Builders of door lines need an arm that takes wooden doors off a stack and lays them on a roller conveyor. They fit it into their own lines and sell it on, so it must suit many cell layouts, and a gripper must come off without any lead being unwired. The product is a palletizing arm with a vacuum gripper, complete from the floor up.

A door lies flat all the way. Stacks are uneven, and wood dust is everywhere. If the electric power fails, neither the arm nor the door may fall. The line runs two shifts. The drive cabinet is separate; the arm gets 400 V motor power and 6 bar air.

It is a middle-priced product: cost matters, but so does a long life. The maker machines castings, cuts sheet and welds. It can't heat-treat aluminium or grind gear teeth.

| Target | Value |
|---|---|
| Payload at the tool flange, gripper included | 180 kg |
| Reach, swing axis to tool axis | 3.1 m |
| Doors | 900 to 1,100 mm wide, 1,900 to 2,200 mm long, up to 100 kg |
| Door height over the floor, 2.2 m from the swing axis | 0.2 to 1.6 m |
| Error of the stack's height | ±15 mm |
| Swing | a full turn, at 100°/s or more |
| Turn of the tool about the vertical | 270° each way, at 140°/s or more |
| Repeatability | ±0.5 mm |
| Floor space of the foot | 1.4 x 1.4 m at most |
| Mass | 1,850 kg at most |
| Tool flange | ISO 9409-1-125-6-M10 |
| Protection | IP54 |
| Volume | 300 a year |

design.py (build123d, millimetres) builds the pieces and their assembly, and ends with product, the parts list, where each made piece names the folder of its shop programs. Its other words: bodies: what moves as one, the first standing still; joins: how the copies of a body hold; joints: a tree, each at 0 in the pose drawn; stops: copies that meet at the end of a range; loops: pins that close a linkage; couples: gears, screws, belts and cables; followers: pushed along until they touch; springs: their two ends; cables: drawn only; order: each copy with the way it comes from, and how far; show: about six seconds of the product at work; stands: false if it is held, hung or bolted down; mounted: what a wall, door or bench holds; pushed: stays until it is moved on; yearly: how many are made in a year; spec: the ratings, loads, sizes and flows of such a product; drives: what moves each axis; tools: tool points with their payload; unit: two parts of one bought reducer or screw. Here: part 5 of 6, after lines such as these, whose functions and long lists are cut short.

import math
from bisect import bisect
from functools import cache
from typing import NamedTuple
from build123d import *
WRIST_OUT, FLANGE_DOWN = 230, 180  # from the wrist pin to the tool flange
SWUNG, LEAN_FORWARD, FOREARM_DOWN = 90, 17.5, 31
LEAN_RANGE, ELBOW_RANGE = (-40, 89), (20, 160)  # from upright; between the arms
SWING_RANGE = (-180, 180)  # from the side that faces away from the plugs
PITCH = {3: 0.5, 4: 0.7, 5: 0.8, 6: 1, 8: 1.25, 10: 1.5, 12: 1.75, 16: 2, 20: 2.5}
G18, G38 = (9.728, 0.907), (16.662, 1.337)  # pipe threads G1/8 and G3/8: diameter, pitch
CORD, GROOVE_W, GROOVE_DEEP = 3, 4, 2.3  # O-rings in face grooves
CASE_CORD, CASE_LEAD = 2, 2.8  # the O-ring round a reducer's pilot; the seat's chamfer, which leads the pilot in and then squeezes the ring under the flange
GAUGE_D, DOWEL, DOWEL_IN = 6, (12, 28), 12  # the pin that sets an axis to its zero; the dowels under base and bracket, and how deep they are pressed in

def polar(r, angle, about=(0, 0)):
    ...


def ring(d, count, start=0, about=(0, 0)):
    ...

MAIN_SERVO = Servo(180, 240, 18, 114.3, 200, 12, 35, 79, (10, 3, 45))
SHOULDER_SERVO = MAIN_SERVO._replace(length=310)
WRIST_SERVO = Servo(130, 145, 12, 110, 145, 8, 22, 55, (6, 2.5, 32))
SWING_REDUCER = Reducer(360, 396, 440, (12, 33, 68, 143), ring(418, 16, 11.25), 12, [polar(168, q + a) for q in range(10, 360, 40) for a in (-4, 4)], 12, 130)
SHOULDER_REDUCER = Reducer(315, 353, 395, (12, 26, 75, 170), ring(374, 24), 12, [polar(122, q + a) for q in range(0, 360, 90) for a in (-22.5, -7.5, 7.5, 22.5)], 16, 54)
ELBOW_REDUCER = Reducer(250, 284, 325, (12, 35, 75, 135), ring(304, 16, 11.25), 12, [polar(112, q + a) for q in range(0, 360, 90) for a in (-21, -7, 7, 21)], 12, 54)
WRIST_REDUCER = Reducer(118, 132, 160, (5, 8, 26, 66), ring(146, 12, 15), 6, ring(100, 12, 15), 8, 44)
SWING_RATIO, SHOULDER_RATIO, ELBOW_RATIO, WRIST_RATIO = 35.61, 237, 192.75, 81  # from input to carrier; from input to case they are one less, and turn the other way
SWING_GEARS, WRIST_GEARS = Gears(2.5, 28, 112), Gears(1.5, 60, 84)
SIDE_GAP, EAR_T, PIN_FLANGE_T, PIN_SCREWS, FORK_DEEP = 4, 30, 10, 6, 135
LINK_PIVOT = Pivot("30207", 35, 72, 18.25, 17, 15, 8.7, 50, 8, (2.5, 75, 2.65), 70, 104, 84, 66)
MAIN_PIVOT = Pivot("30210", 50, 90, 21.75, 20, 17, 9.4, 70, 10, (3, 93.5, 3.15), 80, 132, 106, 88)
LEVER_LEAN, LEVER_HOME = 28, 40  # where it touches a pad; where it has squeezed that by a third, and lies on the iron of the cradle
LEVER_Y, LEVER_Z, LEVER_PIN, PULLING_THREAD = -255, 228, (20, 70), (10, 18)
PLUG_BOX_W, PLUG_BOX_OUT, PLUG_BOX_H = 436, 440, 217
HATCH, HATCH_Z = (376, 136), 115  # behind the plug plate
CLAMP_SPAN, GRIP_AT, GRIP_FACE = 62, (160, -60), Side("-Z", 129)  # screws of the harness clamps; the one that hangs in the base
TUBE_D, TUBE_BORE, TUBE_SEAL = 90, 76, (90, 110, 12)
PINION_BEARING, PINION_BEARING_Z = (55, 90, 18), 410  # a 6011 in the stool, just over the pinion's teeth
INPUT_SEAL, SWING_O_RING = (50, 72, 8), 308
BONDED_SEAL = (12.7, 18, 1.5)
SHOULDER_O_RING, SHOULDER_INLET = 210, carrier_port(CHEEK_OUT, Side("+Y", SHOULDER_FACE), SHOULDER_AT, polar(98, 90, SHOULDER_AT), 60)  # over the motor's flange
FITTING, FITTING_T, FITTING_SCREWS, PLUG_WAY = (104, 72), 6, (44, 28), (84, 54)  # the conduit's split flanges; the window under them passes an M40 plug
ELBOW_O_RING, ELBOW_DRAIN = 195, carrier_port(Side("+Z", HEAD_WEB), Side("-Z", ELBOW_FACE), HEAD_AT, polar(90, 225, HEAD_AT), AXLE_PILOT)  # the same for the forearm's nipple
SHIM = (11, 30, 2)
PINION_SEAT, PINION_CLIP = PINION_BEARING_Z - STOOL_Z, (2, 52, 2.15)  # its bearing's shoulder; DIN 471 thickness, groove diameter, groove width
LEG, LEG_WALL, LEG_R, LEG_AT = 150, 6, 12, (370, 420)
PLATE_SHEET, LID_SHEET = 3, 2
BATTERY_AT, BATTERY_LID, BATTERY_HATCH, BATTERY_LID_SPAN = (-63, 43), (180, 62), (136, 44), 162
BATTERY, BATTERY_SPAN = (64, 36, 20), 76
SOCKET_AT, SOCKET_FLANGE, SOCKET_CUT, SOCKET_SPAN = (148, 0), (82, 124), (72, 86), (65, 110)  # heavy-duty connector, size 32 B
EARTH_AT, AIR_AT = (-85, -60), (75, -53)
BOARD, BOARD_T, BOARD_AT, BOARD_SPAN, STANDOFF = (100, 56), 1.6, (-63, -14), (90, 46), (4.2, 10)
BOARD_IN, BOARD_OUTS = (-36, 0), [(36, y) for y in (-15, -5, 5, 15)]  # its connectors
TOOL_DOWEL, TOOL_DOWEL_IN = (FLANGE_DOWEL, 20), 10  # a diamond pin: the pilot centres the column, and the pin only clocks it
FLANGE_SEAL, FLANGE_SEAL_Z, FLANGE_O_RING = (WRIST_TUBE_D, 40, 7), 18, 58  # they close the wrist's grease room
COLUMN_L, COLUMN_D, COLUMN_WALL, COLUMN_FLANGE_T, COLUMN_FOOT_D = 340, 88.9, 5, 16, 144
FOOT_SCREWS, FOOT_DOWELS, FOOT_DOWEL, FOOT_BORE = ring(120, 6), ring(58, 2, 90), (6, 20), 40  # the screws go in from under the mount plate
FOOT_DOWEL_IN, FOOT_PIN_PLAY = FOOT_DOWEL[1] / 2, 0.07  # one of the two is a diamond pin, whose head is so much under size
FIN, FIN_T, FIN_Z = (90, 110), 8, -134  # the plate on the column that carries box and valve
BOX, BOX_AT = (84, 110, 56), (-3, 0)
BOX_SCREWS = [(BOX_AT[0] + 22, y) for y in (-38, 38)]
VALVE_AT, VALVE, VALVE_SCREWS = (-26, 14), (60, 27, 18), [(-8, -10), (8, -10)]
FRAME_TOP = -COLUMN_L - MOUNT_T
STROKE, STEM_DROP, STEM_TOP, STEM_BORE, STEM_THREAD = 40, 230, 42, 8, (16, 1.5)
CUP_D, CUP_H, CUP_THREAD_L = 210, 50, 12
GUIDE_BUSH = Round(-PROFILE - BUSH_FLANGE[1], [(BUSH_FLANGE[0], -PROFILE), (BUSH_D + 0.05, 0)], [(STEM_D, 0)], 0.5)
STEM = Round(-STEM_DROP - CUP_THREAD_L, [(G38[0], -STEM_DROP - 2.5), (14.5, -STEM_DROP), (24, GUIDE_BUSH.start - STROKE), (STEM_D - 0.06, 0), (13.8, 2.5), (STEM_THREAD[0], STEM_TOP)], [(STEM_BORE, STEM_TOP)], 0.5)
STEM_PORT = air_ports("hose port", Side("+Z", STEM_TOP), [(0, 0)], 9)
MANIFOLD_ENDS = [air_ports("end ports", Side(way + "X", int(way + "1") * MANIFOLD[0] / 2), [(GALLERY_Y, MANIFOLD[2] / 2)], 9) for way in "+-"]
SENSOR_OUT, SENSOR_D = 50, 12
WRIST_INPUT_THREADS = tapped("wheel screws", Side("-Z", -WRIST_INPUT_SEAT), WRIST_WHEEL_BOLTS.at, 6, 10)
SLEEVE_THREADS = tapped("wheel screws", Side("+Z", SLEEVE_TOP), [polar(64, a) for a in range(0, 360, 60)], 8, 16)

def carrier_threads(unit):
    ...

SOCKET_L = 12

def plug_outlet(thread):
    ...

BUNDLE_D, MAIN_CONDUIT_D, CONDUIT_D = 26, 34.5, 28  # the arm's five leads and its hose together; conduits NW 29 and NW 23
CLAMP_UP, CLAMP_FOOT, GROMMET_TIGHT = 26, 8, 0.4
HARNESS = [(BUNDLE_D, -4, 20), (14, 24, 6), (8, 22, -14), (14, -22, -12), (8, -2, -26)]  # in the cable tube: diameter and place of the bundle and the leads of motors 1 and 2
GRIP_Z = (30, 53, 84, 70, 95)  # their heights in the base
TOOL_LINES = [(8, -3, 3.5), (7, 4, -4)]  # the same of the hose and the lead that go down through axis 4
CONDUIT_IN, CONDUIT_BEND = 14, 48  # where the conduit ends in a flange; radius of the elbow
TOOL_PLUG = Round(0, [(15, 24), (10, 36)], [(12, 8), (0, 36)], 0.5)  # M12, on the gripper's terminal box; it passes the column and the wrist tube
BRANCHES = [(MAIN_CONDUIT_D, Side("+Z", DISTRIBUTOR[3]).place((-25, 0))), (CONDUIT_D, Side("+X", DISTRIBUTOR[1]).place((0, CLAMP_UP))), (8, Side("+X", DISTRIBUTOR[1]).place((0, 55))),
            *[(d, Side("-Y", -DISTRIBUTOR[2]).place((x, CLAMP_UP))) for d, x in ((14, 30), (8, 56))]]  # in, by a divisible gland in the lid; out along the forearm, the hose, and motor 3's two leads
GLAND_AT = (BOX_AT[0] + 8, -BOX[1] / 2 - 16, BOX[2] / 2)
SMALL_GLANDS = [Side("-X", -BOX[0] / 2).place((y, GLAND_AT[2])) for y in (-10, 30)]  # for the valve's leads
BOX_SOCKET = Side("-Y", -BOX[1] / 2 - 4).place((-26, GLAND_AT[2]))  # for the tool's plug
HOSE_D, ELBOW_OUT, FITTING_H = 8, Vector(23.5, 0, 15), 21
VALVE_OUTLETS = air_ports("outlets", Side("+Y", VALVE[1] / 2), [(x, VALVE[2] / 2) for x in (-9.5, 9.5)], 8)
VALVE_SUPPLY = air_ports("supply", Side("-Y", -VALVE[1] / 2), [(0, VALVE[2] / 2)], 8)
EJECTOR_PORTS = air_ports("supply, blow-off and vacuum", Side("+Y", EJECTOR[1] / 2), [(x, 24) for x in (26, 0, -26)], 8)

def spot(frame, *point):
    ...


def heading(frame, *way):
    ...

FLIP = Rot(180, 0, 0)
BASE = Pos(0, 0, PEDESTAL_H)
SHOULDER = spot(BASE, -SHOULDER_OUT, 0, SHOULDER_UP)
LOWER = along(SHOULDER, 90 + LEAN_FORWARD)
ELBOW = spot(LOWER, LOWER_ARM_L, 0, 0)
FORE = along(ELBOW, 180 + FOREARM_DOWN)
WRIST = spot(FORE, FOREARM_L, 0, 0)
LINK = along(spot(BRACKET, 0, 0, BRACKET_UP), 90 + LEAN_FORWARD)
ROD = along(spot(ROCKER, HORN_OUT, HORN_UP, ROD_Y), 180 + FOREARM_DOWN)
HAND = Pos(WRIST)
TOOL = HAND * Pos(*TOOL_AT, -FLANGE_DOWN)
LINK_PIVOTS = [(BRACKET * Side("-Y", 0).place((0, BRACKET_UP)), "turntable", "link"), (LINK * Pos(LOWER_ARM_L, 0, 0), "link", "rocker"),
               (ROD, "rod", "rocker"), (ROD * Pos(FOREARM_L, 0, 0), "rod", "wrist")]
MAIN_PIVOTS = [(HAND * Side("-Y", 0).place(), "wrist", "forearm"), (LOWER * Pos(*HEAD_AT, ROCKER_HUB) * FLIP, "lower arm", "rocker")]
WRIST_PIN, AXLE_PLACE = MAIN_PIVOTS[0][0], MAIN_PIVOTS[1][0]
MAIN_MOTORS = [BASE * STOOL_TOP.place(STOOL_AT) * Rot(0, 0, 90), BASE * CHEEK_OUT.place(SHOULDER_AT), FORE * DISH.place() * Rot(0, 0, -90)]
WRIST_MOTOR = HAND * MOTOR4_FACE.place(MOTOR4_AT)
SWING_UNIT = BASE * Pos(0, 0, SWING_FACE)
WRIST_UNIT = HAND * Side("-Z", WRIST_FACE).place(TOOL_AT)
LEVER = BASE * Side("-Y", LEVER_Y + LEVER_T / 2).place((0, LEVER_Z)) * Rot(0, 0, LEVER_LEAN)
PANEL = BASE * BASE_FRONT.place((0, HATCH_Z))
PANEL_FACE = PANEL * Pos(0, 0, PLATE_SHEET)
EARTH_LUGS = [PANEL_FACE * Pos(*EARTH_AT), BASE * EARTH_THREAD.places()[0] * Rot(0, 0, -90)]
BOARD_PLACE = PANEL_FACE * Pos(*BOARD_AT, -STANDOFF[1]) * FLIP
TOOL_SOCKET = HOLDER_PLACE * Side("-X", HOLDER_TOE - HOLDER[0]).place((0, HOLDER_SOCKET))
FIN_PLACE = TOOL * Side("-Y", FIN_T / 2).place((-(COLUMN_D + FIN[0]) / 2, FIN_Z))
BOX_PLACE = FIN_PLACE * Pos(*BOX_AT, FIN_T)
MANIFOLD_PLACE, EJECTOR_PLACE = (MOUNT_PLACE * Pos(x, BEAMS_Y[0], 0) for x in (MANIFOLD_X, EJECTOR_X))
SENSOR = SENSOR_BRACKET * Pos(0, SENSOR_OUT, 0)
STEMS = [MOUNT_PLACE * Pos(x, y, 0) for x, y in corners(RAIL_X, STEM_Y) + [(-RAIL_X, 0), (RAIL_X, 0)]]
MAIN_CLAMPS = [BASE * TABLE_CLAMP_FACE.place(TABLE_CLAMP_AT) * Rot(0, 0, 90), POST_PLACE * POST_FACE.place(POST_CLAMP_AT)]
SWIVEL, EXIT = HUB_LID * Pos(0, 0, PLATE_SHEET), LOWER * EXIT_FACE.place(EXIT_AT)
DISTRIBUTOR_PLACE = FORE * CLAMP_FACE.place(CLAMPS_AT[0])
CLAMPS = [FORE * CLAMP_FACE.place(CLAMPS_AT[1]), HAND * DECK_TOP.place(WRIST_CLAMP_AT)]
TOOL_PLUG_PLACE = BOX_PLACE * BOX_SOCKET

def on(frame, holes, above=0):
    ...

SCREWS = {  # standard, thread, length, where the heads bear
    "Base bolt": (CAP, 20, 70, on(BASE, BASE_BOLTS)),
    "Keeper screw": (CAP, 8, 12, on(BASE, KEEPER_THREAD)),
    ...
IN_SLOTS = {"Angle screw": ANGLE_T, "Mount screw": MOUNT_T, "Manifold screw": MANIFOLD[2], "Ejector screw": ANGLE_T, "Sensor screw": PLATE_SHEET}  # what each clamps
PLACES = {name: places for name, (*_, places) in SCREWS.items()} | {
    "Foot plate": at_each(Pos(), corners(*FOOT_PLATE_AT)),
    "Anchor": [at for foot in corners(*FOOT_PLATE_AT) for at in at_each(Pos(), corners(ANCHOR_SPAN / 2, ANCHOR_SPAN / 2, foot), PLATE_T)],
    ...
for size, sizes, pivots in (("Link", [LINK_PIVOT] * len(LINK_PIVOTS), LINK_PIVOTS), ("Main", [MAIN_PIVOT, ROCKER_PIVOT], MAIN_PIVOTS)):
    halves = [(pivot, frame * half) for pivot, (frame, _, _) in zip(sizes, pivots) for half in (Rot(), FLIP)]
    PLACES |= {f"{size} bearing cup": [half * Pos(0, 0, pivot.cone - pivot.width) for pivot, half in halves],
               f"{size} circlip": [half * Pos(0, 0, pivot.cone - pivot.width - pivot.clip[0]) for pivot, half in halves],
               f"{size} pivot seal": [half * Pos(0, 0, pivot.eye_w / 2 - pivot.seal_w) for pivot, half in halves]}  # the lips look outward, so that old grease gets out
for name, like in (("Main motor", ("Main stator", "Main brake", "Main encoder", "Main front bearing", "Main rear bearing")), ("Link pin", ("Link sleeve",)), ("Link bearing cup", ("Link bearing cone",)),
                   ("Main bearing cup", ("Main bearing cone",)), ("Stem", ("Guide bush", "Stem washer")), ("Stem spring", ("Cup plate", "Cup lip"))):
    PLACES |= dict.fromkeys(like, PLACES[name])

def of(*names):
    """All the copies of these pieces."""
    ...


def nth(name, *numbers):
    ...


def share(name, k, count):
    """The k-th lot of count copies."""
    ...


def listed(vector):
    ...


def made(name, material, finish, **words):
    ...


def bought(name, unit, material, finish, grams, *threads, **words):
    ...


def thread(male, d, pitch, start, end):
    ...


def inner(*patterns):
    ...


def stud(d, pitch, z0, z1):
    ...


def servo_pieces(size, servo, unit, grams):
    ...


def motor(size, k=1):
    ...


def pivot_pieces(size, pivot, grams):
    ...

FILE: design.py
def seal_piece(name, size, grams):
    return bought(name, "rotary shaft seal {} x {} x {}, type A, nbr".format(*size), "rubber", "black rubber", grams)


def in_eye(size, k):
    return [copy for part in ("circlip", "bearing cup", "pivot seal") for copy in share(f"{size} {part}", k, 2)]


def on_pin(size, k):
    """What turns with the pin of a pivot; the main pivots count on from the link pivots."""
    count = k + len(LINK_PIVOTS) * (size == "Main")
    own = nth("Link pin", k) + nth("Link sleeve", k) if size == "Link" else of("Wrist pin", "Wrist sleeve") if k == 1 else of("Rocker axle", "Axle cap", "Axle screw", "Axle O-ring")
    return [*own, *share(f"{size} bearing cone", k, 2), *share("Pin screw", count, PIN_SCREWS), *nth("Preload shim", count), *nth("Sleeve screw", count)]


# ---------------------------------------------------------------- steps of the order
UP, DOWN, NEAR, FAR, LEFT, RIGHT = (0, 0, 1), (0, 0, -1), (0, -1, 0), (0, 1, 0), (-1, 0, 0), (1, 0, 0)


def put(what, way=None, travel=0):
    """way is a direction."""
    if way is None:
        return {"put": what}
    return {"put": what, "from": listed(heading(way, *UP) if isinstance(way, Location) else way), "travel": travel}


def fit(name, *numbers, travel=30):
    """Copies that go in along their own z."""
    return put(nth(name, *numbers) or of(name), PLACES[name][numbers[0] - 1 if numbers else 0], travel)


def drive(name, k=1, count=0, clear=20):
    """Screws that are driven together."""
    lot = share(name, k, count) if count else of(name)
    return put(lot, PLACES[name][(k - 1) * count], SCREWS[name][2] + clear)


def group(name, *steps):
    return {"group": name, "steps": list(steps)}


def fill_eye(size, k):
    """Circlip, bearing and seal go into an eye from each side."""
    return [put([f"{size} {part}-{n}" for part in parts], PLACES[f"{size} circlip"][n - 1], 50)
            for parts in (["circlip"], ["bearing cup", "bearing cone"], ["pivot seal"]) for n in (2 * k - 1, 2 * k)]


def pin_fork(k):
    frame = (LINK_PIVOTS + MAIN_PIVOTS)[k - 1][0]
    pin, sleeve = (nth("Link pin", k), nth("Link sleeve", k)) if k <= len(LINK_PIVOTS) else (of("Wrist pin"), of("Wrist sleeve"))
    return [put(pin, frame, 150), drive("Pin screw", k, PIN_SCREWS), put(nth("Preload shim", k), frame * FLIP, 60), put(sleeve, frame * FLIP, 60), drive("Sleeve screw", k, 1)]


def ringed(axis, frame, *parts):
    """A reducer gets its O-ring on the pilot, up against the flange, before it goes into its seat."""
    return group(f"{axis} reducer", put(of(*[f"{axis} reducer {part}" for part in parts])), put(of(f"{axis} case O-ring"), frame * FLIP, 110))


def mount_motor(k, size, copy, pinion, travel):
    """The motor of axis k gets its pinion on the bench, then goes into its seat."""
    frame = MAIN_MOTORS[k - 1]
    return [group(f"motor {k}", put(motor(size, copy) + nth(f"{size} rotor", copy)), put([pinion], frame * FLIP, 90), drive("Main draw screw", k, 1, 70)),
            fit("Main motor O-ring", k), put([f"@motor {k}"], frame, travel), drive("Main motor screw", k, 4), fit("Main power plug", k, travel=16), fit("Small plug", k, travel=16)]


# ---------------------------------------------------------------- cables
def cable(d, finish, *stops):
    """stops are (body, point), or (body, point, direction); else the direction is that from the stop before to the one after."""
    points = [Vector(stop[1]) for stop in stops]
    ways = [Vector(stop[2]) if stop[2:] else points[min(k + 1, len(stops) - 1)] - points[max(k - 1, 0)] for k, stop in enumerate(stops)]
    return {"d": d, "finish": finish, "through": [[stop[0], [round(v, 1) for v in point], listed(way.normalized())] for stop, point, way in zip(stops, points, ways)]}


def way_in(body, frame, *stops):
    """Stops given in a frame: (x, y, z), or (x, y, z, direction)."""
    return [(body, spot(frame, *stop[:3]), *[heading(frame, *way) for way in stop[3:]]) for stop in stops]


def into_plug(body, name, k):
    return way_in(body, PLACES[name][k - 1], (*plug_outlet(40 if "Main" in name else 23), LEFT))


def into_fitting(body, name, k, sign=1):
    """The end of a hose; with sign -1, its start."""
    mouth, way = (ELBOW_OUT, Vector(LEFT)) if "elbow" in name else (Vector(0, 0, FITTING_H), Vector(DOWN))
    return way_in(body, PLACES[name][k - 1], (*(mouth + way * 8), way * sign))


def up_the_tube(k, pin):
    """From the heavy socket to the grip, round the base's hollow in a loose turn, and up through axis 1: 1.4 m from grip to grommet share the twist."""
    (_, x, y), z, foot = HARNESS[k], GRIP_Z[k], 136
    return (way_in("base", BASE, (SOCKET_AT[0] + pin[0], 19 - PLUG_BOX_OUT, HATCH_Z + pin[1], FAR), (GRIP_AT[0], HOSE_JOINS_Y, z, FAR), (GRIP_AT[0], GRIP_AT[1] + 50, z, FAR),
                   (0, 150, z, LEFT), (-175, 110, z, (-1, -0.25, 0)), (-270, 0, z, NEAR), (-175, -95, z, RIGHT), (x - 0.75 * (foot - z), y - 0.65 * (foot - z), z, (0.75, 0.65, 0)), (x, y, foot, UP))
            + way_in("turntable", BASE, (x, y, 405, UP), (x, y, 429, UP)))


def branch(k, sign=1):
    """Out of the distributor by one of its branches; with sign -1, into it."""
    return way_in("forearm", DISTRIBUTOR_PLACE * BRANCHES[k][1], *[(0, 0, z, (0, 0, sign)) for z in (-2, 18)[::sign]])


def along_the_forearm(up=0, out=0):
    """The conduit's way from the distributor to the wrist; the hose is tied to it, a little further up and out."""
    sags = [[(x, y + up, z - out) for x, y, z in points] for points in ([(490, -36, -80), (640, 8, -78)], [(945, -20, -72), (1085, -66, -84), (1200, -52, -116)])]
    return [*way_in("forearm", FORE, *sags[0]), *way_in("forearm", CLAMPS[0], (0, 0, CLAMP_UP + up + out, RIGHT)), *way_in("forearm", FORE, *sags[1]), *way_in("wrist", CLAMPS[1], (0, 0, CLAMP_UP + up + out, LEFT))]


BLACK, GREY, BLUE = "black rubber", "#56585a plastic", "#2b6cc4 plastic"
HOSE_JOINS_Y = -170  # in the base, the hose joins the arm's leads here
LOOP_END = (-389, -690, -388, (0.5, -0.2, -0.85))
ROUND_THE_MOTOR = [(-185, -190, 22), (-230, -200, 34, LEFT), (-310, -180, 46)]
COIL_R, COIL_TOP, COIL_PITCH, COIL_TURNS = 28, -60, 32, 6


def wrist_lead(d, finish, dy, dz, *stops):
    return cable(d, finish, *way_in("wrist", CLAMPS[1], (0, dy, CLAMP_UP + dz, LEFT)), *stops)


def down_the_column(k):
    """Down through axis 4; a coil in the column winds up or unwinds by one of its turns, and the grommet in the mount plate holds its end."""
    _, x, y = TOOL_LINES[k]
    angles = [math.degrees(math.atan2(y, x)) + 90 * step for step in range(4 * COIL_TURNS + 1)]
    coil = [(*polar(COIL_R, a), COIL_TOP - COIL_PITCH * step / 4, (*polar(math.tau * COIL_R, a + 90), -COIL_PITCH)) for step, a in enumerate(angles)]
    first, last = [(*polar(COIL_R - 1, angles[end] - 57 * way), coil[end][2] + 25 * way, (*polar(0.54, angles[end] + 90 - 95 * way), -1)) for end, way in ((0, 1), (-1, -1))]
    return (way_in("wrist", HAND, (x - WRIST_OUT, y, 30, DOWN), (x - WRIST_OUT, y, -168, DOWN))
            + way_in("tool", TOOL, first, *coil, last, (x, y, -COLUMN_L + 5, DOWN), (x, y, FRAME_TOP - 5, DOWN), (-60, 3 * y, FRAME_TOP - 50, LEFT), (-150, 4 * y, FRAME_TOP, UP)))


def from_the_loop(d, finish, dx, *stops):
    x, y, z, way = LOOP_END
    return cable(d, finish, *way_in("tool", TOOL, (x + dx, y, z, way), (x + dx + 30, y + 45, z - 30, (0.1, 1, 0.2)), (x + dx + 30, y + 95, z + 20, (0.3, 0.2, 1))), *stops)


CABLES = [
    cable(BUNDLE_D, BLACK, *up_the_tube(0, (0, -22)), *way_in("turntable", BASE, (-2, 102, 511, FAR)), *way_in("turntable", MAIN_CLAMPS[0], (-12, 0, CLAMP_UP, RIGHT))),
    cable(MAIN_CONDUIT_D, GREY, *way_in("turntable", MAIN_CLAMPS[0], (-12, 0, CLAMP_UP, RIGHT), (20, 0, CLAMP_UP, RIGHT)),  # this loop stands still: it ends on the shoulder's axis
          *way_in("turntable", BASE, (-105, 405, 408, (-1, 0.4, -0.25)), (-235, 440, 398, (-1, 0.2, 0.15)), (-352, 468, 520, (-0.05, 0, 1))),
          *way_in("turntable", SWIVEL, (0, 0, 45, DOWN), (0, 0, CONDUIT_IN + 1, DOWN))),
    cable(BUNDLE_D, BLACK, *way_in("lower arm", SWIVEL, (0, 0, CONDUIT_IN + 1, DOWN), (0, 0, -5, DOWN)), *way_in("lower arm", LOWER, (95, 0, 168, RIGHT), (640, 0, 168, RIGHT), (960, 10, 150, RIGHT)),
          *way_in("lower arm", EXIT, (0, 0, -25, UP), (0, 0, FITTING_T, UP))),
    cable(MAIN_CONDUIT_D, GREY, *way_in("lower arm", EXIT, (CONDUIT_BEND + CONDUIT_IN + 1, 0, FITTING_T + CONDUIT_BEND, RIGHT)),  # this run stands still: it climbs over the forearm's tail
          *way_in("lower arm", LOWER, (1240, 231, 158, (0.8, 0.6, 0.1)), (1290, 300, 154, (0.33, 0.91, -0.26)), (1301, 372, 108, (-0.04, 0.63, -0.77))),
          *way_in("lower arm", MAIN_CLAMPS[1], (-15, 0, CLAMP_UP, RIGHT), (15, 0, CLAMP_UP, RIGHT)),
          *way_in("lower arm", LOWER, (1320, 275, -420, (0, -1, -0.5))), *way_in("forearm", FORE, (170, 0, -340, (1, 0, 0.7))), *branch(0, -1)),  # from the post, a loop of 1.15 m bows round the end of motor 3, away from rocker and rod
    cable(CONDUIT_D, GREY, *branch(1), *along_the_forearm()),
    cable(14, BLACK, *up_the_tube(1, (12, 10)), *way_in("turntable", BASE, (26, 0, 490)), *into_plug("turntable", "Main power plug", 1)),
    cable(8, BLACK, *up_the_tube(2, (12, 30)), *way_in("turntable", BASE, (60, -20, 510), (125, -40, 640), (130, -75, 715)), *into_plug("turntable", "Small plug", 1)),
    cable(14, BLACK, *up_the_tube(3, (-12, 10)), *way_in("turntable", BASE, (-44, -62, 482, (-0.4, -1, 0)), (-62, -150, 470, NEAR), (-80, -290, 450), (-150, -385, 470)), *into_plug("turntable", "Main power plug", 2)),
    cable(8, BLACK, *up_the_tube(4, (-12, 30)), *way_in("turntable", BASE, (-22, -62, 464, (-0.5, -1, 0)), (-46, -130, 464), (-48, -200, 462, NEAR), (-75, -305, 432), (-130, -430, 432), (-190, -470, 480)), *into_plug("turntable", "Small plug", 2)),
    cable(14, BLACK, *branch(3), *way_in("forearm", FORE, (300, 95, -150, (-0.45, 0.4, -0.8))), *into_plug("forearm", "Main power plug", 3)),
    cable(8, BLACK, *branch(4), *way_in("forearm", FORE, (310, 85, -185, (-0.5, 0.1, -0.85))), *into_plug("forearm", "Small plug", 3)),
    wrist_lead(9, BLACK, 5, 3, *way_in("wrist", HAND, (-153, -128, 44, UP), (-116, -116, 80, (1, 0.45, 0.3)), (-76, -66, 102, (0, 1, 0.3)), (-105, -37, 113, (-1, 0, 0.1)), (-135, -67, 115, NEAR)), *into_plug("wrist", "Small plug", 4)),
    wrist_lead(7, BLACK, -3, 6, *way_in("wrist", HAND, (-152, -144, 48, UP), (-110, -150, 95), (-85, -100, 135), (-115, -42, 154)), *into_plug("wrist", "Small plug", 5)),
    wrist_lead(6, GREY, -7, -2, *way_in("wrist", HAND, *ROUND_THE_MOTOR, (-318, -100, 42), (-300, -22, 32)), *way_in("wrist", TOOL_SOCKET, (0, 0, -14, UP))),
    cable(HOSE_D, BLACK, *branch(2), *along_the_forearm(13, 14), *way_in("wrist", HAND, *[(x, y - 2, z + 14, *way) for x, y, z, *way in ROUND_THE_MOTOR], (-322, -90, 80), (-292, -14, 125)),
          *down_the_column(0), *way_in("tool", TOOL, (-98, 13, -255)), *into_fitting("tool", "Push-in elbow", 9)),
    cable(7, BLACK, *[(body, at, -way) for body, at, way in into_plug("wrist", "Small plug", 6)], *way_in("wrist", HAND, (-380, 0, -70, DOWN), (-378, 28, -110, FAR), (-374, 58, -72, UP), (-350, 45, 80), (-275, 14, 145)),
          *down_the_column(1), *way_in("tool", TOOL_PLUG_PLACE, (0, 0, TOOL_PLUG.end, DOWN))),
    *[cable(5, BLACK, *way_in("tool", BOX_PLACE * gland, (0, 0, -12, UP), (0, 0, 14, UP)), *way_in("tool", BOX_PLACE, (-84, y, 8)), *way_in("tool", coil, (VALVE[0] / 2 + 25, 38, 9, NEAR)))
      for gland, y, coil in zip(SMALL_GLANDS, (-25, 50), PLACES["Valve coil"])],
    cable(24, BLACK, *way_in("tool", FIN_PLACE, (GLAND_AT[0], GLAND_AT[1] + 12, GLAND_AT[2] + FIN_T, NEAR)),
          *way_in("tool", TOOL, (-102, -55, -275), (-170, -150, -318), (-253, -300, -308), (-330, -430, -278), (-404, -520, -236), (-465, -590, -222), (-466, -655, -285), LOOP_END)),
    *[cable(HOSE_D, BLACK, *into_fitting("tool", "Push-in elbow", k, -1), *way_in("tool", TOOL, (-156, -46 - dy, z - 22), (-156, -70 - dy, -230), (-170, -150, -318, (-0.6, -0.8, 0))))
      for k, dy, z in ((7, 12, -110), (8, 0, -130))],
    *[from_the_loop(HOSE_D, BLACK, dx, *way_in("tool", TOOL, (-290, -520 + dy, -335, RIGHT), (60, -430 + dy, -335, RIGHT)), *into_fitting("tool", "Push-in fitting", k)) for k, dx, dy in ((8, -6, 20), (9, 6, 10))],
    from_the_loop(4, BLACK, 0, *way_in("tool", on(MANIFOLD_PLACE, MANIFOLD_ENDS[1])[0], (0, 0, 56, DOWN))),
    from_the_loop(4, BLACK, 10, *way_in("tool", TOOL, (-330, -300, -350, FAR), (-290, 300, -348), (-60, 480, -340)), *way_in("tool", SENSOR, (0, 0, -36, UP))),
    cable(HOSE_D, BLUE, *into_fitting("tool", "Push-in fitting", 10, -1), *way_in("tool", TOOL, (90, -470, -322, LEFT), (0, -535, -340)), *into_fitting("tool", "Push-in fitting", 7)),
    cable(HOSE_D, BLACK, *into_fitting("tool", "Push-in fitting", 1, -1), *way_in("tool", TOOL, (-250, -465, -305, LEFT), (-290, -560, -292, NEAR)), *into_fitting("stem 1", "Push-in elbow", 1)),
    cable(HOSE_D, BLACK, *into_fitting("tool", "Push-in fitting", 6, -1), *way_in("tool", TOOL, (-12, -440, -318, RIGHT), (220, -450, -305, RIGHT), (290, -560, -292, NEAR)), *into_fitting("stem 2", "Push-in elbow", 2)),
    cable(HOSE_D, BLACK, *into_fitting("tool", "Push-in fitting", 4, -1), *way_in("tool", TOOL, (-60, -330, -345), (200, -200, -348), (240, 0, -348, FAR), (290, 480, -330)), *into_fitting("stem 3", "Push-in elbow", 3)),
    cable(HOSE_D, BLACK, *into_fitting("tool", "Push-in fitting", 3, -1), *way_in("tool", TOOL, (-205, -300, -346), (-240, 0, -348, FAR), (-285, 480, -330)), *into_fitting("stem 4", "Push-in elbow", 4)),
    cable(HOSE_D, BLACK, *into_fitting("tool", "Push-in fitting", 2, -1), *way_in("tool", TOOL, (-235, -340, -345), (-285, -180, -310)), *into_fitting("stem 5", "Push-in elbow", 5)),
    cable(HOSE_D, BLACK, *into_fitting("tool", "Push-in fitting", 5, -1), *way_in("tool", TOOL, (-20, -375, -346), (210, -310, -345), (285, -180, -310)), *into_fitting("stem 6", "Push-in elbow", 6)),
    cable(HOSE_D, BLUE, *way_in("base", PANEL, (*AIR_AT, -16, DOWN)), *way_in("base", BASE, (GRIP_AT[0], HOSE_JOINS_Y, GRIP_Z[0], FAR))),
    *[cable(2, finish, *way_in("base", PANEL, (BATTERY_AT[0] + dx, BATTERY_AT[1], PLATE_SHEET - BATTERY[2], DOWN), (dx - 85, 20, -45)),
            *way_in("base", BOARD_PLACE, (BOARD_IN[0] + dx, BOARD_IN[1], BOARD_T, DOWN))) for finish, dx in (("red plastic", -1.25), (BLACK, 1.25))],
    *[cable(3, GREY, *way_in("base", BOARD_PLACE, (x, y, BOARD_T, UP)), *way_in("base", PANEL, (50, 10 - y, -55, RIGHT), (SOCKET_AT[0] - 12, 30, -19, UP))) for x, y in BOARD_OUTS],
    cable(5, BLACK, *way_in("base", PANEL_FACE, (EARTH_AT[0] + 21, EARTH_AT[1], 3.5, RIGHT), (60, -84, 24), (200, -100, 20)), *way_in("base", BASE, (272, -380, 38)), *way_in("base", EARTH_LUGS[1], (21, 0, 3.5, LEFT))),
]


ORANGE, PALE, STEEL, BLACKENED = "#e8821e paint", "#b4b8a2 paint", "ground steel", "blackened steel"
MILD, STRUCTURAL, ALLOY, POLYURETHANE = "mild steel S235", "structural steel S355", "alloy steel 42CrMo4", "TPU"
SWING_UNIT_NAME = f"hollow cycloidal reducer, size 320 C, ratio {SWING_RATIO}, 3136 N m"
SHOULDER_UNIT_NAME = f"cycloidal reducer, size 700 N, ratio {SHOULDER_RATIO}, 7000 N m"
ELBOW_UNIT_NAME, WRIST_UNIT_NAME = f"cycloidal reducer, size 500 N, ratio {ELBOW_RATIO}, 4900 N m", f"hollow cycloidal reducer, 160 flange, ratio {WRIST_RATIO}, 412 N m"
VALVE_NAME, CUP_NAME, BOX_NAME = "2 x 3/2 spool valve G1/8, one way normally open and one normally shut, with two solenoids 24 V 2.5 W", "flat vacuum plate cup 210 mm, nitrile, G3/8 female, 1100 N", "die-cast terminal box 84 x 110 x 56 with glands and an M12 socket, IP65"
PIPE_STUD = stud(*G18, 0, -6)
STEM_NAMES = [f"stem {k + 1}" for k in range(len(STEMS))]
ELBOW_ANGLE = 90 + LEAN_FORWARD - FOREARM_DOWN
FORWARD = NEAR  # about this axis a positive angle leans the lower arm forward and lowers the forearm


def hinge(name, holder, moves, at, axis, **words):
    return {"name": name, "type": "hinge", "on": holder, "moves": moves, "at": listed(at), "axis": listed(axis), **words}


def joined(kind, first, second):
    """Each of the first copies with the one of the second that is in its turn."""
    return [[copy, second[k * len(second) // len(first)], kind] for k, copy in enumerate(first)]


ANCHOR_WAYS = [(lambda x, y, z: y < -LEG_AT[1], (0, -150, 0)), (lambda x, y, z: y > LEG_AT[1], (0, 150, 0)),
               (lambda x, y, z: x < 0 and abs(y) < LEG_AT[1], (-400, 0, 0)), (lambda x, y, z: x > 0 and abs(y) < LEG_AT[1], (400, 0, 0))]
EYES = {"Link": of("Bowed link", "Rocker", "Rocker", "Wrist housing"), "Main": of("Forearm", "Rocker")}

product = {
    "name": "Four-axis palletizing robot with vacuum gripper",
    "yearly": 300,
    "pieces": {name: entry for part in [
        *[made(name, MILD, PALE) for name in ("Foot plate", "Leg", "Side rail", "Front rail", "Gusset", "Top plate")],
        made("Base", "cast iron", ORANGE),
        *[made(name, "ductile iron", ORANGE) for name in ("Turntable", "Link bracket", "Lower arm", "Bowed link", "Rocker")],
        *[made(name, "aluminium A356", ORANGE) for name in ("Forearm", "Upper rod", "Wrist housing")],
        *[made(name, ALLOY, ORANGE) for name in ("Link pin", "Link sleeve", "Wrist pin", "Wrist sleeve", "Rocker axle", "Axle cap")],
        *[made(name, ALLOY, STEEL) for name in ("Swing pinion", "Swing wheel", "Wrist pinion", "Wrist wheel")],
        made("Tube flange", MILD, BLACKENED),
        made("Stop lever", STRUCTURAL, ORANGE), *[made(name, POLYURETHANE, "#d98a2b plastic") for name in ("Swing pad", "Shoulder pad", "Elbow pad")],
        *[made(name, MILD, ORANGE) for name in ("Plug plate", "Hub lid", "Cable guard", "Zero vane", "Motor shield")],
        *[made(name, MILD, "black paint") for name in ("Battery lid", "Window lid", "Plug holder", "Conduit post")],
        made("Battery board", "FR4", "green plastic"), *[made(name, "steel C45", BLACKENED) for name in ("Cable tube", "Tool flange", "Wrist tube")],
        *[made(name, MILD, "#7b7e84 paint") for name in ("Column head", "Column tube", "Column foot", "Column fin")],
        *[made(name, "aluminium 6063-T6", "aluminium") for name in ("Frame rail", "Cross beam", "Corner angle")],
        *[made(name, "aluminium 6061-T6", "aluminium") for name in ("Mount plate", "Manifold")],
        made("Sensor bracket", MILD, "zinc steel"), made("Guide bush", "phosphor bronze", "bronze"), made("Stem spring", "spring steel", "zinc steel"),
        made("Stem", "stainless steel 303", "stainless steel", threads=[stud(*G38, STEM.start, STEM.outside[0][1]), stud(*STEM_THREAD, STEM.outside[-2][1], STEM_TOP), *inner(STEM_PORT)]),
        servo_pieces("Main", MAIN_SERVO, "AC servo motor 180 flange, 400 V 5.5 kW 35 N m at 1500 rpm, 24 V brake of 44 N m, absolute encoder", (7400, 8200, 370, 370, 3200, 260, 6200)),
        servo_pieces("Shoulder", SHOULDER_SERVO, "AC servo motor 180 flange, 400 V 7.5 kW 48 N m at 1500 rpm, 24 V brake of 72 N m, absolute encoder", (9200, 11800, 370, 370, 3900, 260, 8600)),
        servo_pieces("Wrist", WRIST_SERVO, "AC servo motor 130 flange, 400 V 1.5 kW 7.2 N m, 24 V brake, absolute encoder", (2400, 2400, 120, 120, 1000, 160, 1800)),
        bought("Swing reducer case", SWING_UNIT_NAME, "steel", BLACKENED, 55000), bought("Swing reducer sleeve", SWING_UNIT_NAME, "steel", STEEL, 8000, *inner(SLEEVE_THREADS)),
        bought("Swing reducer carrier", SWING_UNIT_NAME, "steel", STEEL, 23000, *inner(carrier_threads(SWING_REDUCER))),
        bought("Shoulder reducer case", SHOULDER_UNIT_NAME, "steel", ORANGE, 69000), bought("Shoulder input gear", SHOULDER_UNIT_NAME, "steel", STEEL, 830),
        bought("Shoulder reducer carrier", SHOULDER_UNIT_NAME, "steel", STEEL, 33000, *inner(carrier_threads(SHOULDER_REDUCER))),
        bought("Elbow reducer case", ELBOW_UNIT_NAME, "steel", BLACKENED, 36000), bought("Elbow input gear", ELBOW_UNIT_NAME, "steel", STEEL, 830),
        bought("Elbow reducer carrier", ELBOW_UNIT_NAME, "steel", STEEL, 20000, *inner(carrier_threads(ELBOW_REDUCER))),
        bought("Wrist reducer case", WRIST_UNIT_NAME, "steel", ORANGE, 4000), bought("Wrist reducer sleeve", WRIST_UNIT_NAME, "steel", STEEL, 850, *inner(WRIST_INPUT_THREADS)),
        bought("Wrist reducer carrier", WRIST_UNIT_NAME, "steel", STEEL, 2300, *inner(carrier_threads(WRIST_REDUCER))),
        pivot_pieces("Link", LINK_PIVOT, (106, 214, 20, 37)), pivot_pieces("Main", MAIN_PIVOT, (178, 362, 33, 55)),
        *[bought(f"Pinion bearing {side} ring", "deep groove ball bearing 6011 2RS C3, {} x {} x {}".format(*PINION_BEARING), "bearing steel 100Cr6", STEEL, grams) for side, grams in (("inner", 235), ("outer", 155))],
        bought("Pinion circlip", "shaft circlip DIN 471 55 x {}, groove {} x {}".format(*PINION_CLIP), "spring steel", BLACKENED, 11, flexible=True),
        seal_piece("Tube seal", TUBE_SEAL, 83), seal_piece("Input seal", INPUT_SEAL, 37), seal_piece("Flange seal", FLANGE_SEAL, 9),
        *[{name: {"bought": f"ORING {bore}x{CORD}"}} for name, bore in (("Main motor O-ring", 120), ("Wrist motor O-ring", 116), ("Carrier O-ring", ELBOW_O_RING), ("Tube O-ring", 98), ("Axle O-ring", 80),
                                                                       ("Shoulder carrier O-ring", SHOULDER_O_RING), ("Swing carrier O-ring", SWING_O_RING), ("Wrist tube O-ring", 32), ("Flange O-ring", FLANGE_O_RING))],
        *[{f"{axis} case O-ring": {"bought": f"ORING {unit.case}x{CASE_CORD}"}}
          for axis, unit in (("Swing", SWING_REDUCER), ("Shoulder", SHOULDER_REDUCER), ("Elbow", ELBOW_REDUCER), ("Wrist", WRIST_REDUCER))],
        *[{name: {"bought": unit}} for name, unit in (("Base dowel", "ISO2338 12x28"), ("Bracket dowel", "ISO2338 12x28"), ("Base washer", "ISO7089 M20"), ("Base nut", "ISO4032 M20"),
                                                      ("Foot dowel", "ISO2338 6x20"), ("Clinch nut", "CLINCH M5"), ("Hub lid nut", "CLINCH M5"), ("Earth nut", "CLINCH M6"), ("Post nut", "CLINCH M6"),
                                                      ("Standoff", "STANDOFF M3x10"), ("Stem washer", "ISO7089 M16"), ("Thin nut", "ISO4035 M16x1.5"), ("Sensor nut", "ISO4035 M12x1"))],
        {name: {"bought": f"{standard} M{m}x{length}"} for name, (standard, m, length, _) in SCREWS.items()},
        bought("Anchor", "wedge anchor M20 with nut and washer", "steel", "zinc steel", 230),
        bought("Lever pin", "hardened dowel pin {} m6 x {} with M{} pulling thread and air flat, ISO 8735".format(*LEVER_PIN, PULLING_THREAD[0]), "steel", STEEL, 161),
        bought("Bonded seal", "bonded seal M12, {} x {} x {}, nitrile, 400 bar".format(*BONDED_SEAL), "zinc steel", "zinc steel", 1.1),
        bought("Preload shim", "peelable laminated steel shim {} x {} x {}".format(*SHIM), "steel", STEEL, 10),
        bought("Earth lug", "tubular cable lug for M6, 6 mm2, tinned", "copper", "nickel", 6),
        bought("Tube grommet", "split multi-cable grommet for a 76 bore, nitrile", "rubber NBR", "black rubber", 95),
        bought("Plate grommet", "split multi-cable grommet for a 40 bore, nitrile", "rubber NBR", "black rubber", 29),
        bought("Edge bush", "press-in cable bushing for a 76 bore", "PA6", "black plastic", 20),
        *[bought(name, "split block clamp for five cables, two halves that latch shut, strain relief, two M6 holes", "PA6", "black plastic", 70) for name in ("Harness grip", "Grip cover")],
        *[bought(name, "relieved dowel pin {} x {}, hardened and ground, shank p6, head g6".format(*size), "steel", STEEL, grams) for name, size, grams in (("Diamond pin", DOWEL, 21), ("Tool dowel", TOOL_DOWEL, 10.5))],
        bought("Foot diamond pin", "relieved dowel pin {} x {}, hardened and ground, shank p6, head {:g}".format(*FOOT_DOWEL, FOOT_DOWEL[0] - FOOT_PIN_PLAY), "steel", STEEL, 3.7),
        bought("Eye bolt", "eye bolt DIN580 M16, 700 kg, steel C15E, zinc-plated", "forged steel C15E", "zinc steel", 273, stud(16, PITCH[16], 0, -27)),
        bought("Connector plate", "plate of a standard profile connector for slot 8", "steel", "zinc steel", 10),
        bought("Slot nut", "slide-in nut M8 for slot 8", "mild steel", "zinc steel", 12.6, thread(False, 8, PITCH[8], (0, 0, 1.2), (0, 0, -6.4))),
        *[bought(name, "straight cone grease fitting M8x1", "steel", "zinc steel", 4.4, stud(8, 1, 0, -5.5)) for name in ("Grease nipple", "Pivot nipple")],
        *[bought(name, "taper screw plug DIN906 M8x1, steel, hexagon socket 4", "steel", BLACKENED, 2.5, stud(8, 1, 0, -8)) for name in ("Drain plug", "Fixture plug")],
        bought("Buffer", "polyurethane stop buffer 36 x 40, 90 Shore A, with steel bush for M12", "TPU", "black plastic", 40),
        bought("Main power plug", "angled servo power plug M40, 8 poles, 70 A", "zinc", "nickel", 260, thread(False, 40, 1.5, (0, 0, 0), (0, 0, SOCKET_L))),
        bought("Small plug", "angled servo plug M23, 28 A", "zinc", "nickel", 95, thread(False, 23, 1, (0, 0, 0), (0, 0, SOCKET_L))),
        bought("Tool socket", "panel socket M23, 12 poles", "zinc", "nickel", 50, stud(23, 1, 5, 5 + SOCKET_L), stud(16, 1.5, 0, -14)),
        bought("Heavy socket", "heavy-duty connector, bulkhead housing 32 B with two hinged frames of clip-in power and signal modules, 70 A", "aluminium", "#4a4d48 paint", 520),
        bought("Air inlet", "bulkhead push-in union M16x1.5, 8 mm tube, 10 bar", "brass", "nickel", 35, stud(16, 1.5, 0, -24)),
        bought("Battery", "primary lithium battery pack 3.6 V 7.2 Ah in holder, with plug", "plastic", "blue plastic", 75, *[thread(False, 3, PITCH[3], (x, 0, 0), (x, 0, 6)) for x, _ in ring(BATTERY_SPAN, 2)]),
        bought("Conduit clamp", "snap-on conduit clamp NW 23, two M6 holes", "PA6", "black plastic", 42),
        bought("Main conduit clamp", "snap-on conduit clamp NW 29, two M6 holes", "PA6", "black plastic", 34),
        *[bought(name, "divisible flanged swivel conduit gland NW 29, straight, two shells", "PA6", "black plastic", 38) for name in ("Conduit swivel", "Swivel shell")],
        *[bought(name, "divisible flanged conduit gland NW 29, 90 degree bend, two shells", "PA6", "black plastic", 55) for name in ("Conduit elbow", "Elbow shell")],
        *[bought(name, "divisible conduit distributor NW 29 to NW 23, tray and lid, with a divisible inlet gland and three cable glands", "PA6", "black plastic", grams) for name, grams in (("Conduit distributor", 75), ("Distributor lid", 105))],
        bought("Tool plug", "moulded plug M12 A, 8 pins, 30 V, 2 A", "brass and PA6", "black plastic", 14, thread(False, 12, 1, (0, 0, 0), (0, 0, 8))),
        bought("Terminal box", BOX_NAME, "aluminium", "#c9681e paint", 380, *[thread(False, 6, PITCH[6], (x - BOX_AT[0], y, 0), (x - BOX_AT[0], y, 10)) for x, y in BOX_SCREWS],
               thread(True, 12, 1, BOX_SOCKET.position, spot(BOX_SOCKET, 0, 0, 8))),
        bought("Box lid", BOX_NAME, "aluminium", "#c9681e paint", 95),
        bought("Valve", VALVE_NAME, "aluminium", "aluminium", 66, *inner(VALVE_OUTLETS, VALVE_SUPPLY)), bought("Valve coil", VALVE_NAME, "PA6 over copper", "black plastic", 55),
        bought("Ejector", "multistage vacuum ejector 6 bar, 85 kPa, 300 l/min, with filter, check valve and blow-off", "aluminium", "aluminium", 330, *inner(EJECTOR_PORTS)),
        bought("Vacuum switch", "vacuum switch G1/8, 24 V, PNP", "stainless steel", "stainless steel", 45, PIPE_STUD),
        bought("Panel sensor", "photoelectric sensor M12, 24 V, PNP, range 300", "brass", "nickel", 25, stud(SENSOR_D, 1, -22, 28)),
        bought("Push-in elbow", "push-in elbow G1/8, 8 mm tube, swivelling, 10 bar", "brass", "nickel", 14, PIPE_STUD),
        bought("Push-in fitting", "push-in pneumatic fitting G1/8, 8 mm tube, straight, 10 bar", "brass", "nickel", 17, PIPE_STUD),
        bought("Cup plate", CUP_NAME, "aluminium", "aluminium", 1150, thread(False, *G38, (0, 0, 0), (0, 0, -CUP_THREAD_L - 3))), bought("Cup lip", CUP_NAME, "rubber NBR", "black rubber", 210),
        bought("End cap", "end cap for profile 60 x 60", "PA6", "black plastic", 17),
    ] for name, entry in part.items()},
    "bodies": {
        "base": of("Base"),
        "stop lever": of("Stop lever"),

        "turntable": [*of("Turntable", "Swing reducer carrier", "Swing carrier screw", "Zero vane", "Vane screw", "Cable guard", "Guard screw", "Cable tube", "Tube flange", "Tube O-ring", "Tube screw", "Tube grommet",
                          "Edge bush", "Heel screw", "Pinion room screw", "Bonded seal", "Shoulder pad", "Pinion bearing outer ring", "Swing carrier O-ring", "Link bracket", "Bracket dowel", "Bracket screw", "Shoulder carrier screw"),
                      *motor("Main", 1), *motor("Shoulder"), *share("Main motor screw", 1, 8), *on_pin("Link", 1), *share("Clamp screw", 2, 2), "Main conduit clamp-1", "Diamond pin-2",
                      *[copy for name in ("Main motor O-ring", "Main power plug", "Small plug") for copy in nth(name, 1, 2)],
                      "Shoulder reducer carrier-1", "Shoulder carrier O-ring-1", "Input seal-1", *nth("Grease nipple", 1, 2), *nth("Pad screw", 1, 2)],
        "swing input": of("Swing reducer sleeve", "Swing wheel", "Swing wheel screw"),
        "swing rotor": ["Main rotor-1", "Swing pinion-1", "Main draw screw-1", "Pinion bearing inner ring-1", "Pinion circlip-1"],
        "shoulder rotor": ["Shoulder rotor-1", "Shoulder input gear-1", "Main draw screw-2"],
        "lower arm": [*of("Lower arm", "Shoulder case screw", "Elbow carrier screw", "Hub lid", "Hub lid screw", "Window lid", "Window lid screw"), *nth("Buffer", 1, 2), *nth("Buffer screw", 1, 2),
                      *of("Hub lid nut", "Conduit swivel", "Swivel shell", "Conduit elbow", "Elbow shell", "Fitting screw", "Fixture plug", "Conduit post", "Post nut", "Post screw"), *share("Clamp screw", 3, 2), "Main conduit clamp-2",
                      *on_pin("Main", 2), "Shoulder reducer case-1", "Shoulder case O-ring-1", "Elbow reducer carrier-1", "Carrier O-ring-1", *nth("Drain plug", 2, 3)],
        "forearm": [*of("Forearm", "Elbow case screw", "Elbow pad", "Distributor lid"), *nth("Pad screw", 3, 4), *motor("Main", 2), *share("Main motor screw", 3, 4), *nth("Buffer", 3, 4, 5), *nth("Buffer screw", 3, 4, 5), "Conduit distributor-1", "Conduit clamp-1", "Pivot nipple-5",
                    *nth("Clamp screw", 7, 8, 9, 10), *in_eye("Main", 1), "Elbow reducer case-1", "Elbow case O-ring-1", "Input seal-2", "Main motor O-ring-3", "Main power plug-3", "Small plug-3", "Grease nipple-3"],
        "elbow rotor": ["Main rotor-2", "Elbow input gear-1", "Main draw screw-3"],
        "link": ["Bowed link-1", "Pivot nipple-1", *in_eye("Link", 1), *on_pin("Link", 2)],
        "rocker": ["Rocker-1", *nth("Pivot nipple", 2, 3, 4), *in_eye("Main", 2), *in_eye("Link", 2), *in_eye("Link", 3)],
        "rod": ["Upper rod-1", *on_pin("Link", 3), *on_pin("Link", 4)],
        "wrist": [*of("Wrist housing", "Wrist reducer case", "Wrist case screw", "Wrist motor screw", "Wrist motor O-ring", "Motor shield", "Shield screw", "Plug holder", "Holder screw", "Tool socket",
                      "Wrist case O-ring", "Wrist tube", "Wrist tube O-ring", "Wrist tube screw"),
                  *motor("Wrist"), *nth("Small plug", 4, 5, 6), *in_eye("Link", 4), *on_pin("Main", 1), *share("Clamp screw", 6, 2), "Conduit clamp-2", "Thin nut-14", "Grease nipple-4", "Pivot nipple-6"],
        "wrist input": of("Wrist reducer sleeve", "Wrist wheel", "Wrist wheel screw"),
        "wrist rotor": of("Wrist rotor", "Wrist pinion", "Wrist draw screw"),
        "tool": [*of("Wrist reducer carrier", "Tool flange", "Flange seal", "Flange O-ring", "Flange screw", "Tool dowel", "Column head", "Column tube", "Column foot", "Column fin", "Column screw", "Column foot screw", "Terminal box",
                     "Box lid", "Tool plug", "Box screw", "Valve", "Valve coil", "Valve screw", "Mount plate", "Frame rail", "Cross beam", "Beam screw", "Corner angle", "End cap", "Slot nut", *IN_SLOTS, "Guide bush",
                     "Manifold", "Vacuum switch", "Ejector", "Push-in fitting", "Sensor bracket", "Panel sensor", "Sensor nut", "Foot dowel", "Foot diamond pin", "Plate grommet", "Connector plate"), *nth("Push-in elbow", 7, 8, 9), "Drain plug-4"],
        **{body: [*[f"{name}-{k}" for name in ("Stem", "Stem spring", "Stem washer", "Cup plate", "Cup lip", "Push-in elbow")], *nth("Thin nut", k, k + len(STEMS))] for k, body in enumerate(STEM_NAMES, 1)},
    },
    "joins": [
        *joined("weld", of("Leg"), of("Foot plate")), *joined("weld", of("Leg"), of("Top plate")), *joined("weld", of("Gusset"), of("Leg")), *joined("weld", of("Gusset"), of("Foot plate")),
        *[[rail, f"Leg-{k}", "weld"] for name, legs in (("Side rail", ((1, 4), (2, 3))), ("Front rail", ((1, 2), (3, 4)))) for rail, pair in zip(of(name), 2 * legs) for k in pair],
        *joined("weld", nth("Side rail", 3, 4) + nth("Front rail", 3, 4), of("Top plate")), *joined("weld", of("Column head", "Column foot", "Column fin"), of("Column tube")),
        *joined("press", of("Base dowel", "Diamond pin", "Bracket dowel"), of("Top plate", "Turntable")), *joined("press", of("Foot dowel", "Foot diamond pin", "Plate grommet"), of("Mount plate")), *joined("press", of("Hub lid nut"), of("Hub lid")),
        ["Lever pin-1", "Base-1", "press"], ["Edge bush-1", "Cable tube-1", "press"], ["Pinion bearing inner ring-1", "Swing pinion-1", "press"],
        ["Tool dowel-1", "Tool flange-1", "press"], *joined("press", of("Clinch nut", "Earth nut", "Standoff"), of("Plug plate")), *joined("press", of("Post nut"), of("Conduit post")),
        ["Tube seal-1", "Base-1", "press"], ["Flange seal-1", "Tool flange-1", "press"], ["Tube grommet-1", "Cable tube-1", "press"], *joined("press", of("Input seal"), of("Turntable", "Forearm")),
        *[join for size, eyes in EYES.items() for part in ("bearing cup", "pivot seal") for join in joined("press", of(f"{size} {part}"), eyes)],
        *joined("press", of("Guide bush"), nth("Frame rail", 2, 1, 1, 2, 2, 1)), *joined("press", of("End cap"), of("Frame rail")),
        *joined("glue", of("Cup lip"), of("Cup plate")),  # the cup's maker vulcanises them on
    ],
    # The controller also keeps the forearm between 18 degrees above and 110 below the horizontal, where the upper rod has a lever of 142 mm or more; each range stands alone here
    # The upper parallelogram can't fold flat: at 20 degrees above, the rod's fork meets its buffer on the forearm; at 111 below, the pad on the forearm's tail meets the rocker's lug, 6 degrees before the rod could touch anything.
    # Axes 2 and 3 have buffers just past their ranges, and the shoulder leans forward onto a pad, which the loaded arm presses with 7 MPa. They take a jog or a slipping brake; an overrun at speed crushes one, which is then renewed.
    # The lever of axis 1 lands on a pad, which takes a jog. An overrun at speed crushes that and bends the lever over its cradle, at about 150 kN; with the brake, this takes the loaded arm's 6.5 kJ, and both are then renewed.
    "joints": [
        hinge("swing", "base", "turntable", SWING_UNIT.position, UP, range=[angle - SWUNG for angle in SWING_RANGE]),
        hinge("stop lever", "base", "stop lever", LEVER.position, FAR, range=[0, 2 * LEVER_LEAN]),
        hinge("shoulder", "turntable", "lower arm", SHOULDER, FORWARD, range=[lean - LEAN_FORWARD for lean in LEAN_RANGE]),
        hinge("elbow", "lower arm", "forearm", ELBOW, FORWARD, range=[ELBOW_ANGLE - angle for angle in reversed(ELBOW_RANGE)]),
        hinge("wrist pin", "forearm", "wrist", WRIST, FORWARD),
        hinge("tool turn", "wrist", "tool", TOOL.position, UP, range=[-360, 360]),
        hinge("link foot", "turntable", "link", LINK.position, FORWARD),
        hinge("rocker pivot", "lower arm", "rocker", AXLE_PLACE.position, FORWARD),
        hinge("rod root", "rocker", "rod", ROD.position, FORWARD),
        hinge("swing input", "turntable", "swing input", SWING_UNIT.position, UP),
        hinge("swing rotor", "turntable", "swing rotor", MAIN_MOTORS[0].position, UP),
        hinge("shoulder rotor", "turntable", "shoulder rotor", MAIN_MOTORS[1].position, FORWARD),
        hinge("elbow rotor", "forearm", "elbow rotor", MAIN_MOTORS[2].position, FORWARD),
        hinge("wrist input", "wrist", "wrist input", WRIST_UNIT.position, UP),
        hinge("wrist rotor", "wrist", "wrist rotor", WRIST_MOTOR.position, UP),
        *[{"name": body, "type": "slide", "on": "tool", "moves": body, "at": listed(stem.position), "axis": UP, "range": [0, STROKE]} for body, stem in zip(STEM_NAMES, STEMS)],
    ],
    "stops": [*[{"joint": "stop lever", "at": at, "between": ["Stop lever-1", pad]} for at, pad in ((0, "Swing pad-2"), (2 * LEVER_LEAN, "Swing pad-1"))],
              *[{"joint": body, "at": at, "between": [f"{name}-{k}", f"Guide bush-{k}"]} for k, body in enumerate(STEM_NAMES, 1) for at, name in ((0, "Stem washer"), (STROKE, "Stem"))]],
    "followers": [{"joint": "stop lever", "between": ["Stop lever-1", "Turntable-1"], "pushed": True}],
    "springs": [{"copy": f"Stem spring-{k}", "from": [body, listed(spot(stem, 0, 0, -STEM_DROP))], "to": ["tool", listed(spot(stem, 0, 0, GUIDE_BUSH.start))]} for k, (body, stem) in enumerate(zip(STEM_NAMES, STEMS), 1)],
    "loops": [{"between": [fork, eye], "at": listed(frame.position), "axis": FORWARD} for frame, fork, eye in LINK_PIVOTS[1::2]],
    "couples": [
        {"follows": "swing input", "drive": "swing", "ratio": SWING_RATIO - 1, "between": ["Swing reducer sleeve-1", "Swing reducer carrier-1"], "unit": True},
        {"follows": "swing rotor", "drive": "swing input", "ratio": -SWING_GEARS.wheel / SWING_GEARS.pinion, "between": ["Swing pinion-1", "Swing wheel-1"]},
        {"follows": "shoulder rotor", "drive": "shoulder", "ratio": 1 - SHOULDER_RATIO, "between": ["Shoulder input gear-1", "Shoulder reducer case-1"], "unit": True},
        {"follows": "elbow rotor", "drive": "elbow", "ratio": -ELBOW_RATIO, "between": ["Elbow input gear-1", "Elbow reducer carrier-1"], "unit": True},
        {"follows": "wrist input", "drive": "tool turn", "ratio": WRIST_RATIO, "between": ["Wrist reducer sleeve-1", "Wrist reducer carrier-1"], "unit": True},
        {"follows": "wrist rotor", "drive": "wrist input", "ratio": -WRIST_GEARS.wheel / WRIST_GEARS.pinion, "between": ["Wrist pinion-1", "Wrist wheel-1"]},
    ],
    # The ratings are the reducers'; at 85% efficiency the motors give more: 4,100, 9,600, 5,700 and 690 N m.
    # The speeds are the top ones, at 3,000 rpm or less. The main motors keep their rated torque up to half of that, and beyond it their rated power; short moves draw on their peak.
    # With 180 kg at full stretch, weight asks 9,500 N m of the shoulder: its motor holds that for good, and its brake 17,000. The reducer's 7,000 is a life rating for a cycle's mean torque.
    "drives": [
        {"joint": "swing", "by": ["Main stator-1", "Main rotor-1"], "rated": 3100, "peak": 7800, "speed": 120, "brake": True},
        {"joint": "shoulder", "by": ["Shoulder stator-1", "Shoulder rotor-1"], "rated": 7000, "peak": 17500, "speed": 76, "brake": True},
        {"joint": "elbow", "by": ["Main stator-2", "Main rotor-2"], "rated": 4900, "peak": 12250, "speed": 93, "brake": True},
        {"joint": "tool turn", "by": ["Wrist stator-1", "Wrist rotor-1"], "rated": 410, "peak": 1030, "speed": 158, "brake": True},
    ],
    "tools": [{"on": "Tool flange-1", "at": listed(TOOL.position), "payload_kg": 180}],  # the column and gripper count toward it
    # The cabinet, with the four servo drives, the 24 V supply and the two-channel stop circuit that cuts the drives and drops the brakes, is left out; all comes in at the heavy socket.
    # Motor power, 3 x 400 V from the drives: 21 A rated and 52 A peak to motors 1 and 3, 26 A and 65 A to motor 2, each in 4 x 4 mm2 (14 mm leads); 5.4 A and 14 A to motor 4 in 4 x 1.5 mm2 (9 mm lead).
    # Brakes, 24 V from the drives' brake outputs: 1.3 A each on axes 1 to 3, 0.8 A on axis 4, on a pair in each power lead.
    # Encoders, 5 V 0.15 A and serial data from their drives, in the 8 and 7 mm leads; 3.6 V 0.3 mA backup from the battery, through the board's fuse and diodes, joins them at the socket.
    # The battery is changed with the cabinet on, while the drives feed the encoders; if a count is lost, a gauge pin in each axis's zero holes sets it again.
    # Tool, 24 V 0.5 A, which the stop circuit leaves on: two outputs for the valve's coils, two inputs for vacuum switch and panel sensor, by the tool socket, the hollow axis 4, the terminal box and the black loop.
    # Air, 6 bar: inlet, hose, hollow axis 4, valve, loop, ejector; vacuum: ejector, manifold, six hoses, hollow stems, cups.
    # Coil 1 shuts the ejector off: when idle, and while the vacuum switch says that its check valve holds the door. Coil 2 gives the puff that lets go. If the 24 V fails, the ejector runs and the door stays.
    # Earth: a core of each power lead joins its motor's housing to the cabinet, and a 6 mm2 lead with a lug at each end joins the plug plate to the base's own earth screw.
    # The leads of motors 3 and 4, the tool's lead and the air hose run loose through axis 1 and the lower arm, and fill 58% of the NW 29 conduit; the forearm's NW 23 holds three leads, 31%. All are rated for torsion.
    # The loom is made up and tested with all its plugs on. Each lead ends in a module of 34 x 15 that clips into the heavy socket, and is fed module first down the arm's two windows and the cable tube.
    # The socket's two frames hold eight modules: four for power, three for the encoders of axes 1 to 3, and one of 17 poles that the encoder lead of axis 4 and the tool's lead share.
    # The conduits are two-piece ones; they, the swivel, the elbow, the distributor, the grip, the clamps and the grommets all close round the leads once these are laid.
    # The gripper comes off with nothing unwired: the tool's lead is unplugged at the terminal box and the hose at the valve, the split grommet is pulled, and both slide out of the column.
    "cables": CABLES,
    "order": [
        put(nth("Foot plate", 1)), fit("Leg", 1), *[put(nth(name, 1), way, 30) for name, way in (("Side rail", FAR), ("Front rail", RIGHT))], put(nth("Leg", 2), RIGHT, 30), put(nth("Leg", 4), FAR, 30),
        put(nth("Side rail", 2), FAR, 30), put(nth("Front rail", 2), RIGHT, 30), put(nth("Leg", 3), (0.7071, 0.7071, 0), 40), put(nth("Foot plate", 2, 3, 4), DOWN, 30),
        put(nth("Side rail", 3, 4) + nth("Front rail", 3, 4), UP, 100), put(of("Gusset"), UP, 30), put(of("Top plate"), UP, 30), put(["Base dowel-1", "Diamond pin-1"], UP, 30),
        # On site the anchors are drilled and set through the foot plates, and their nuts go on from above
        *[{"put": [copy for copy, at in zip(of("Anchor"), PLACES["Anchor"]) if chosen(*at.position)], "path": [(0, 0, 70), out]} for chosen, out in ANCHOR_WAYS],
        group("plug plate", put(of("Plug plate")), fit("Clinch nut"), put(of("Earth nut"), FAR, 10), put(of("Standoff"), NEAR, 20), put(of("Battery board"), FAR, 20), drive("Board screw"),
              put(of("Heavy socket"), NEAR, 40), drive("Socket screw"), put(of("Air inlet"), NEAR, 40), fit("Thin nut", 13), fit("Earth lug", 1, travel=10), drive("Earth screw", 1, 1)),
        group("battery", put(of("Battery lid")), put(of("Battery"), FAR, 10), drive("Battery screw")),
        group("base", put(of("Base")), fit("Drain plug", 1), put(of("Tube seal"), UP, 170), put(of("Harness grip", "Grip cover"), DOWN, 140), drive("Clamp screw", 1, 2, 130),
              put(of("Stop lever"), UP, 80), put(of("Lever pin"), NEAR, 150), drive("Keeper screw", clear=50), put(of("Swing pad"), NEAR, 130), drive("Swing pad screw"), fit("Eye bolt")),
        put(["@base"], UP, 40), drive("Base bolt"),
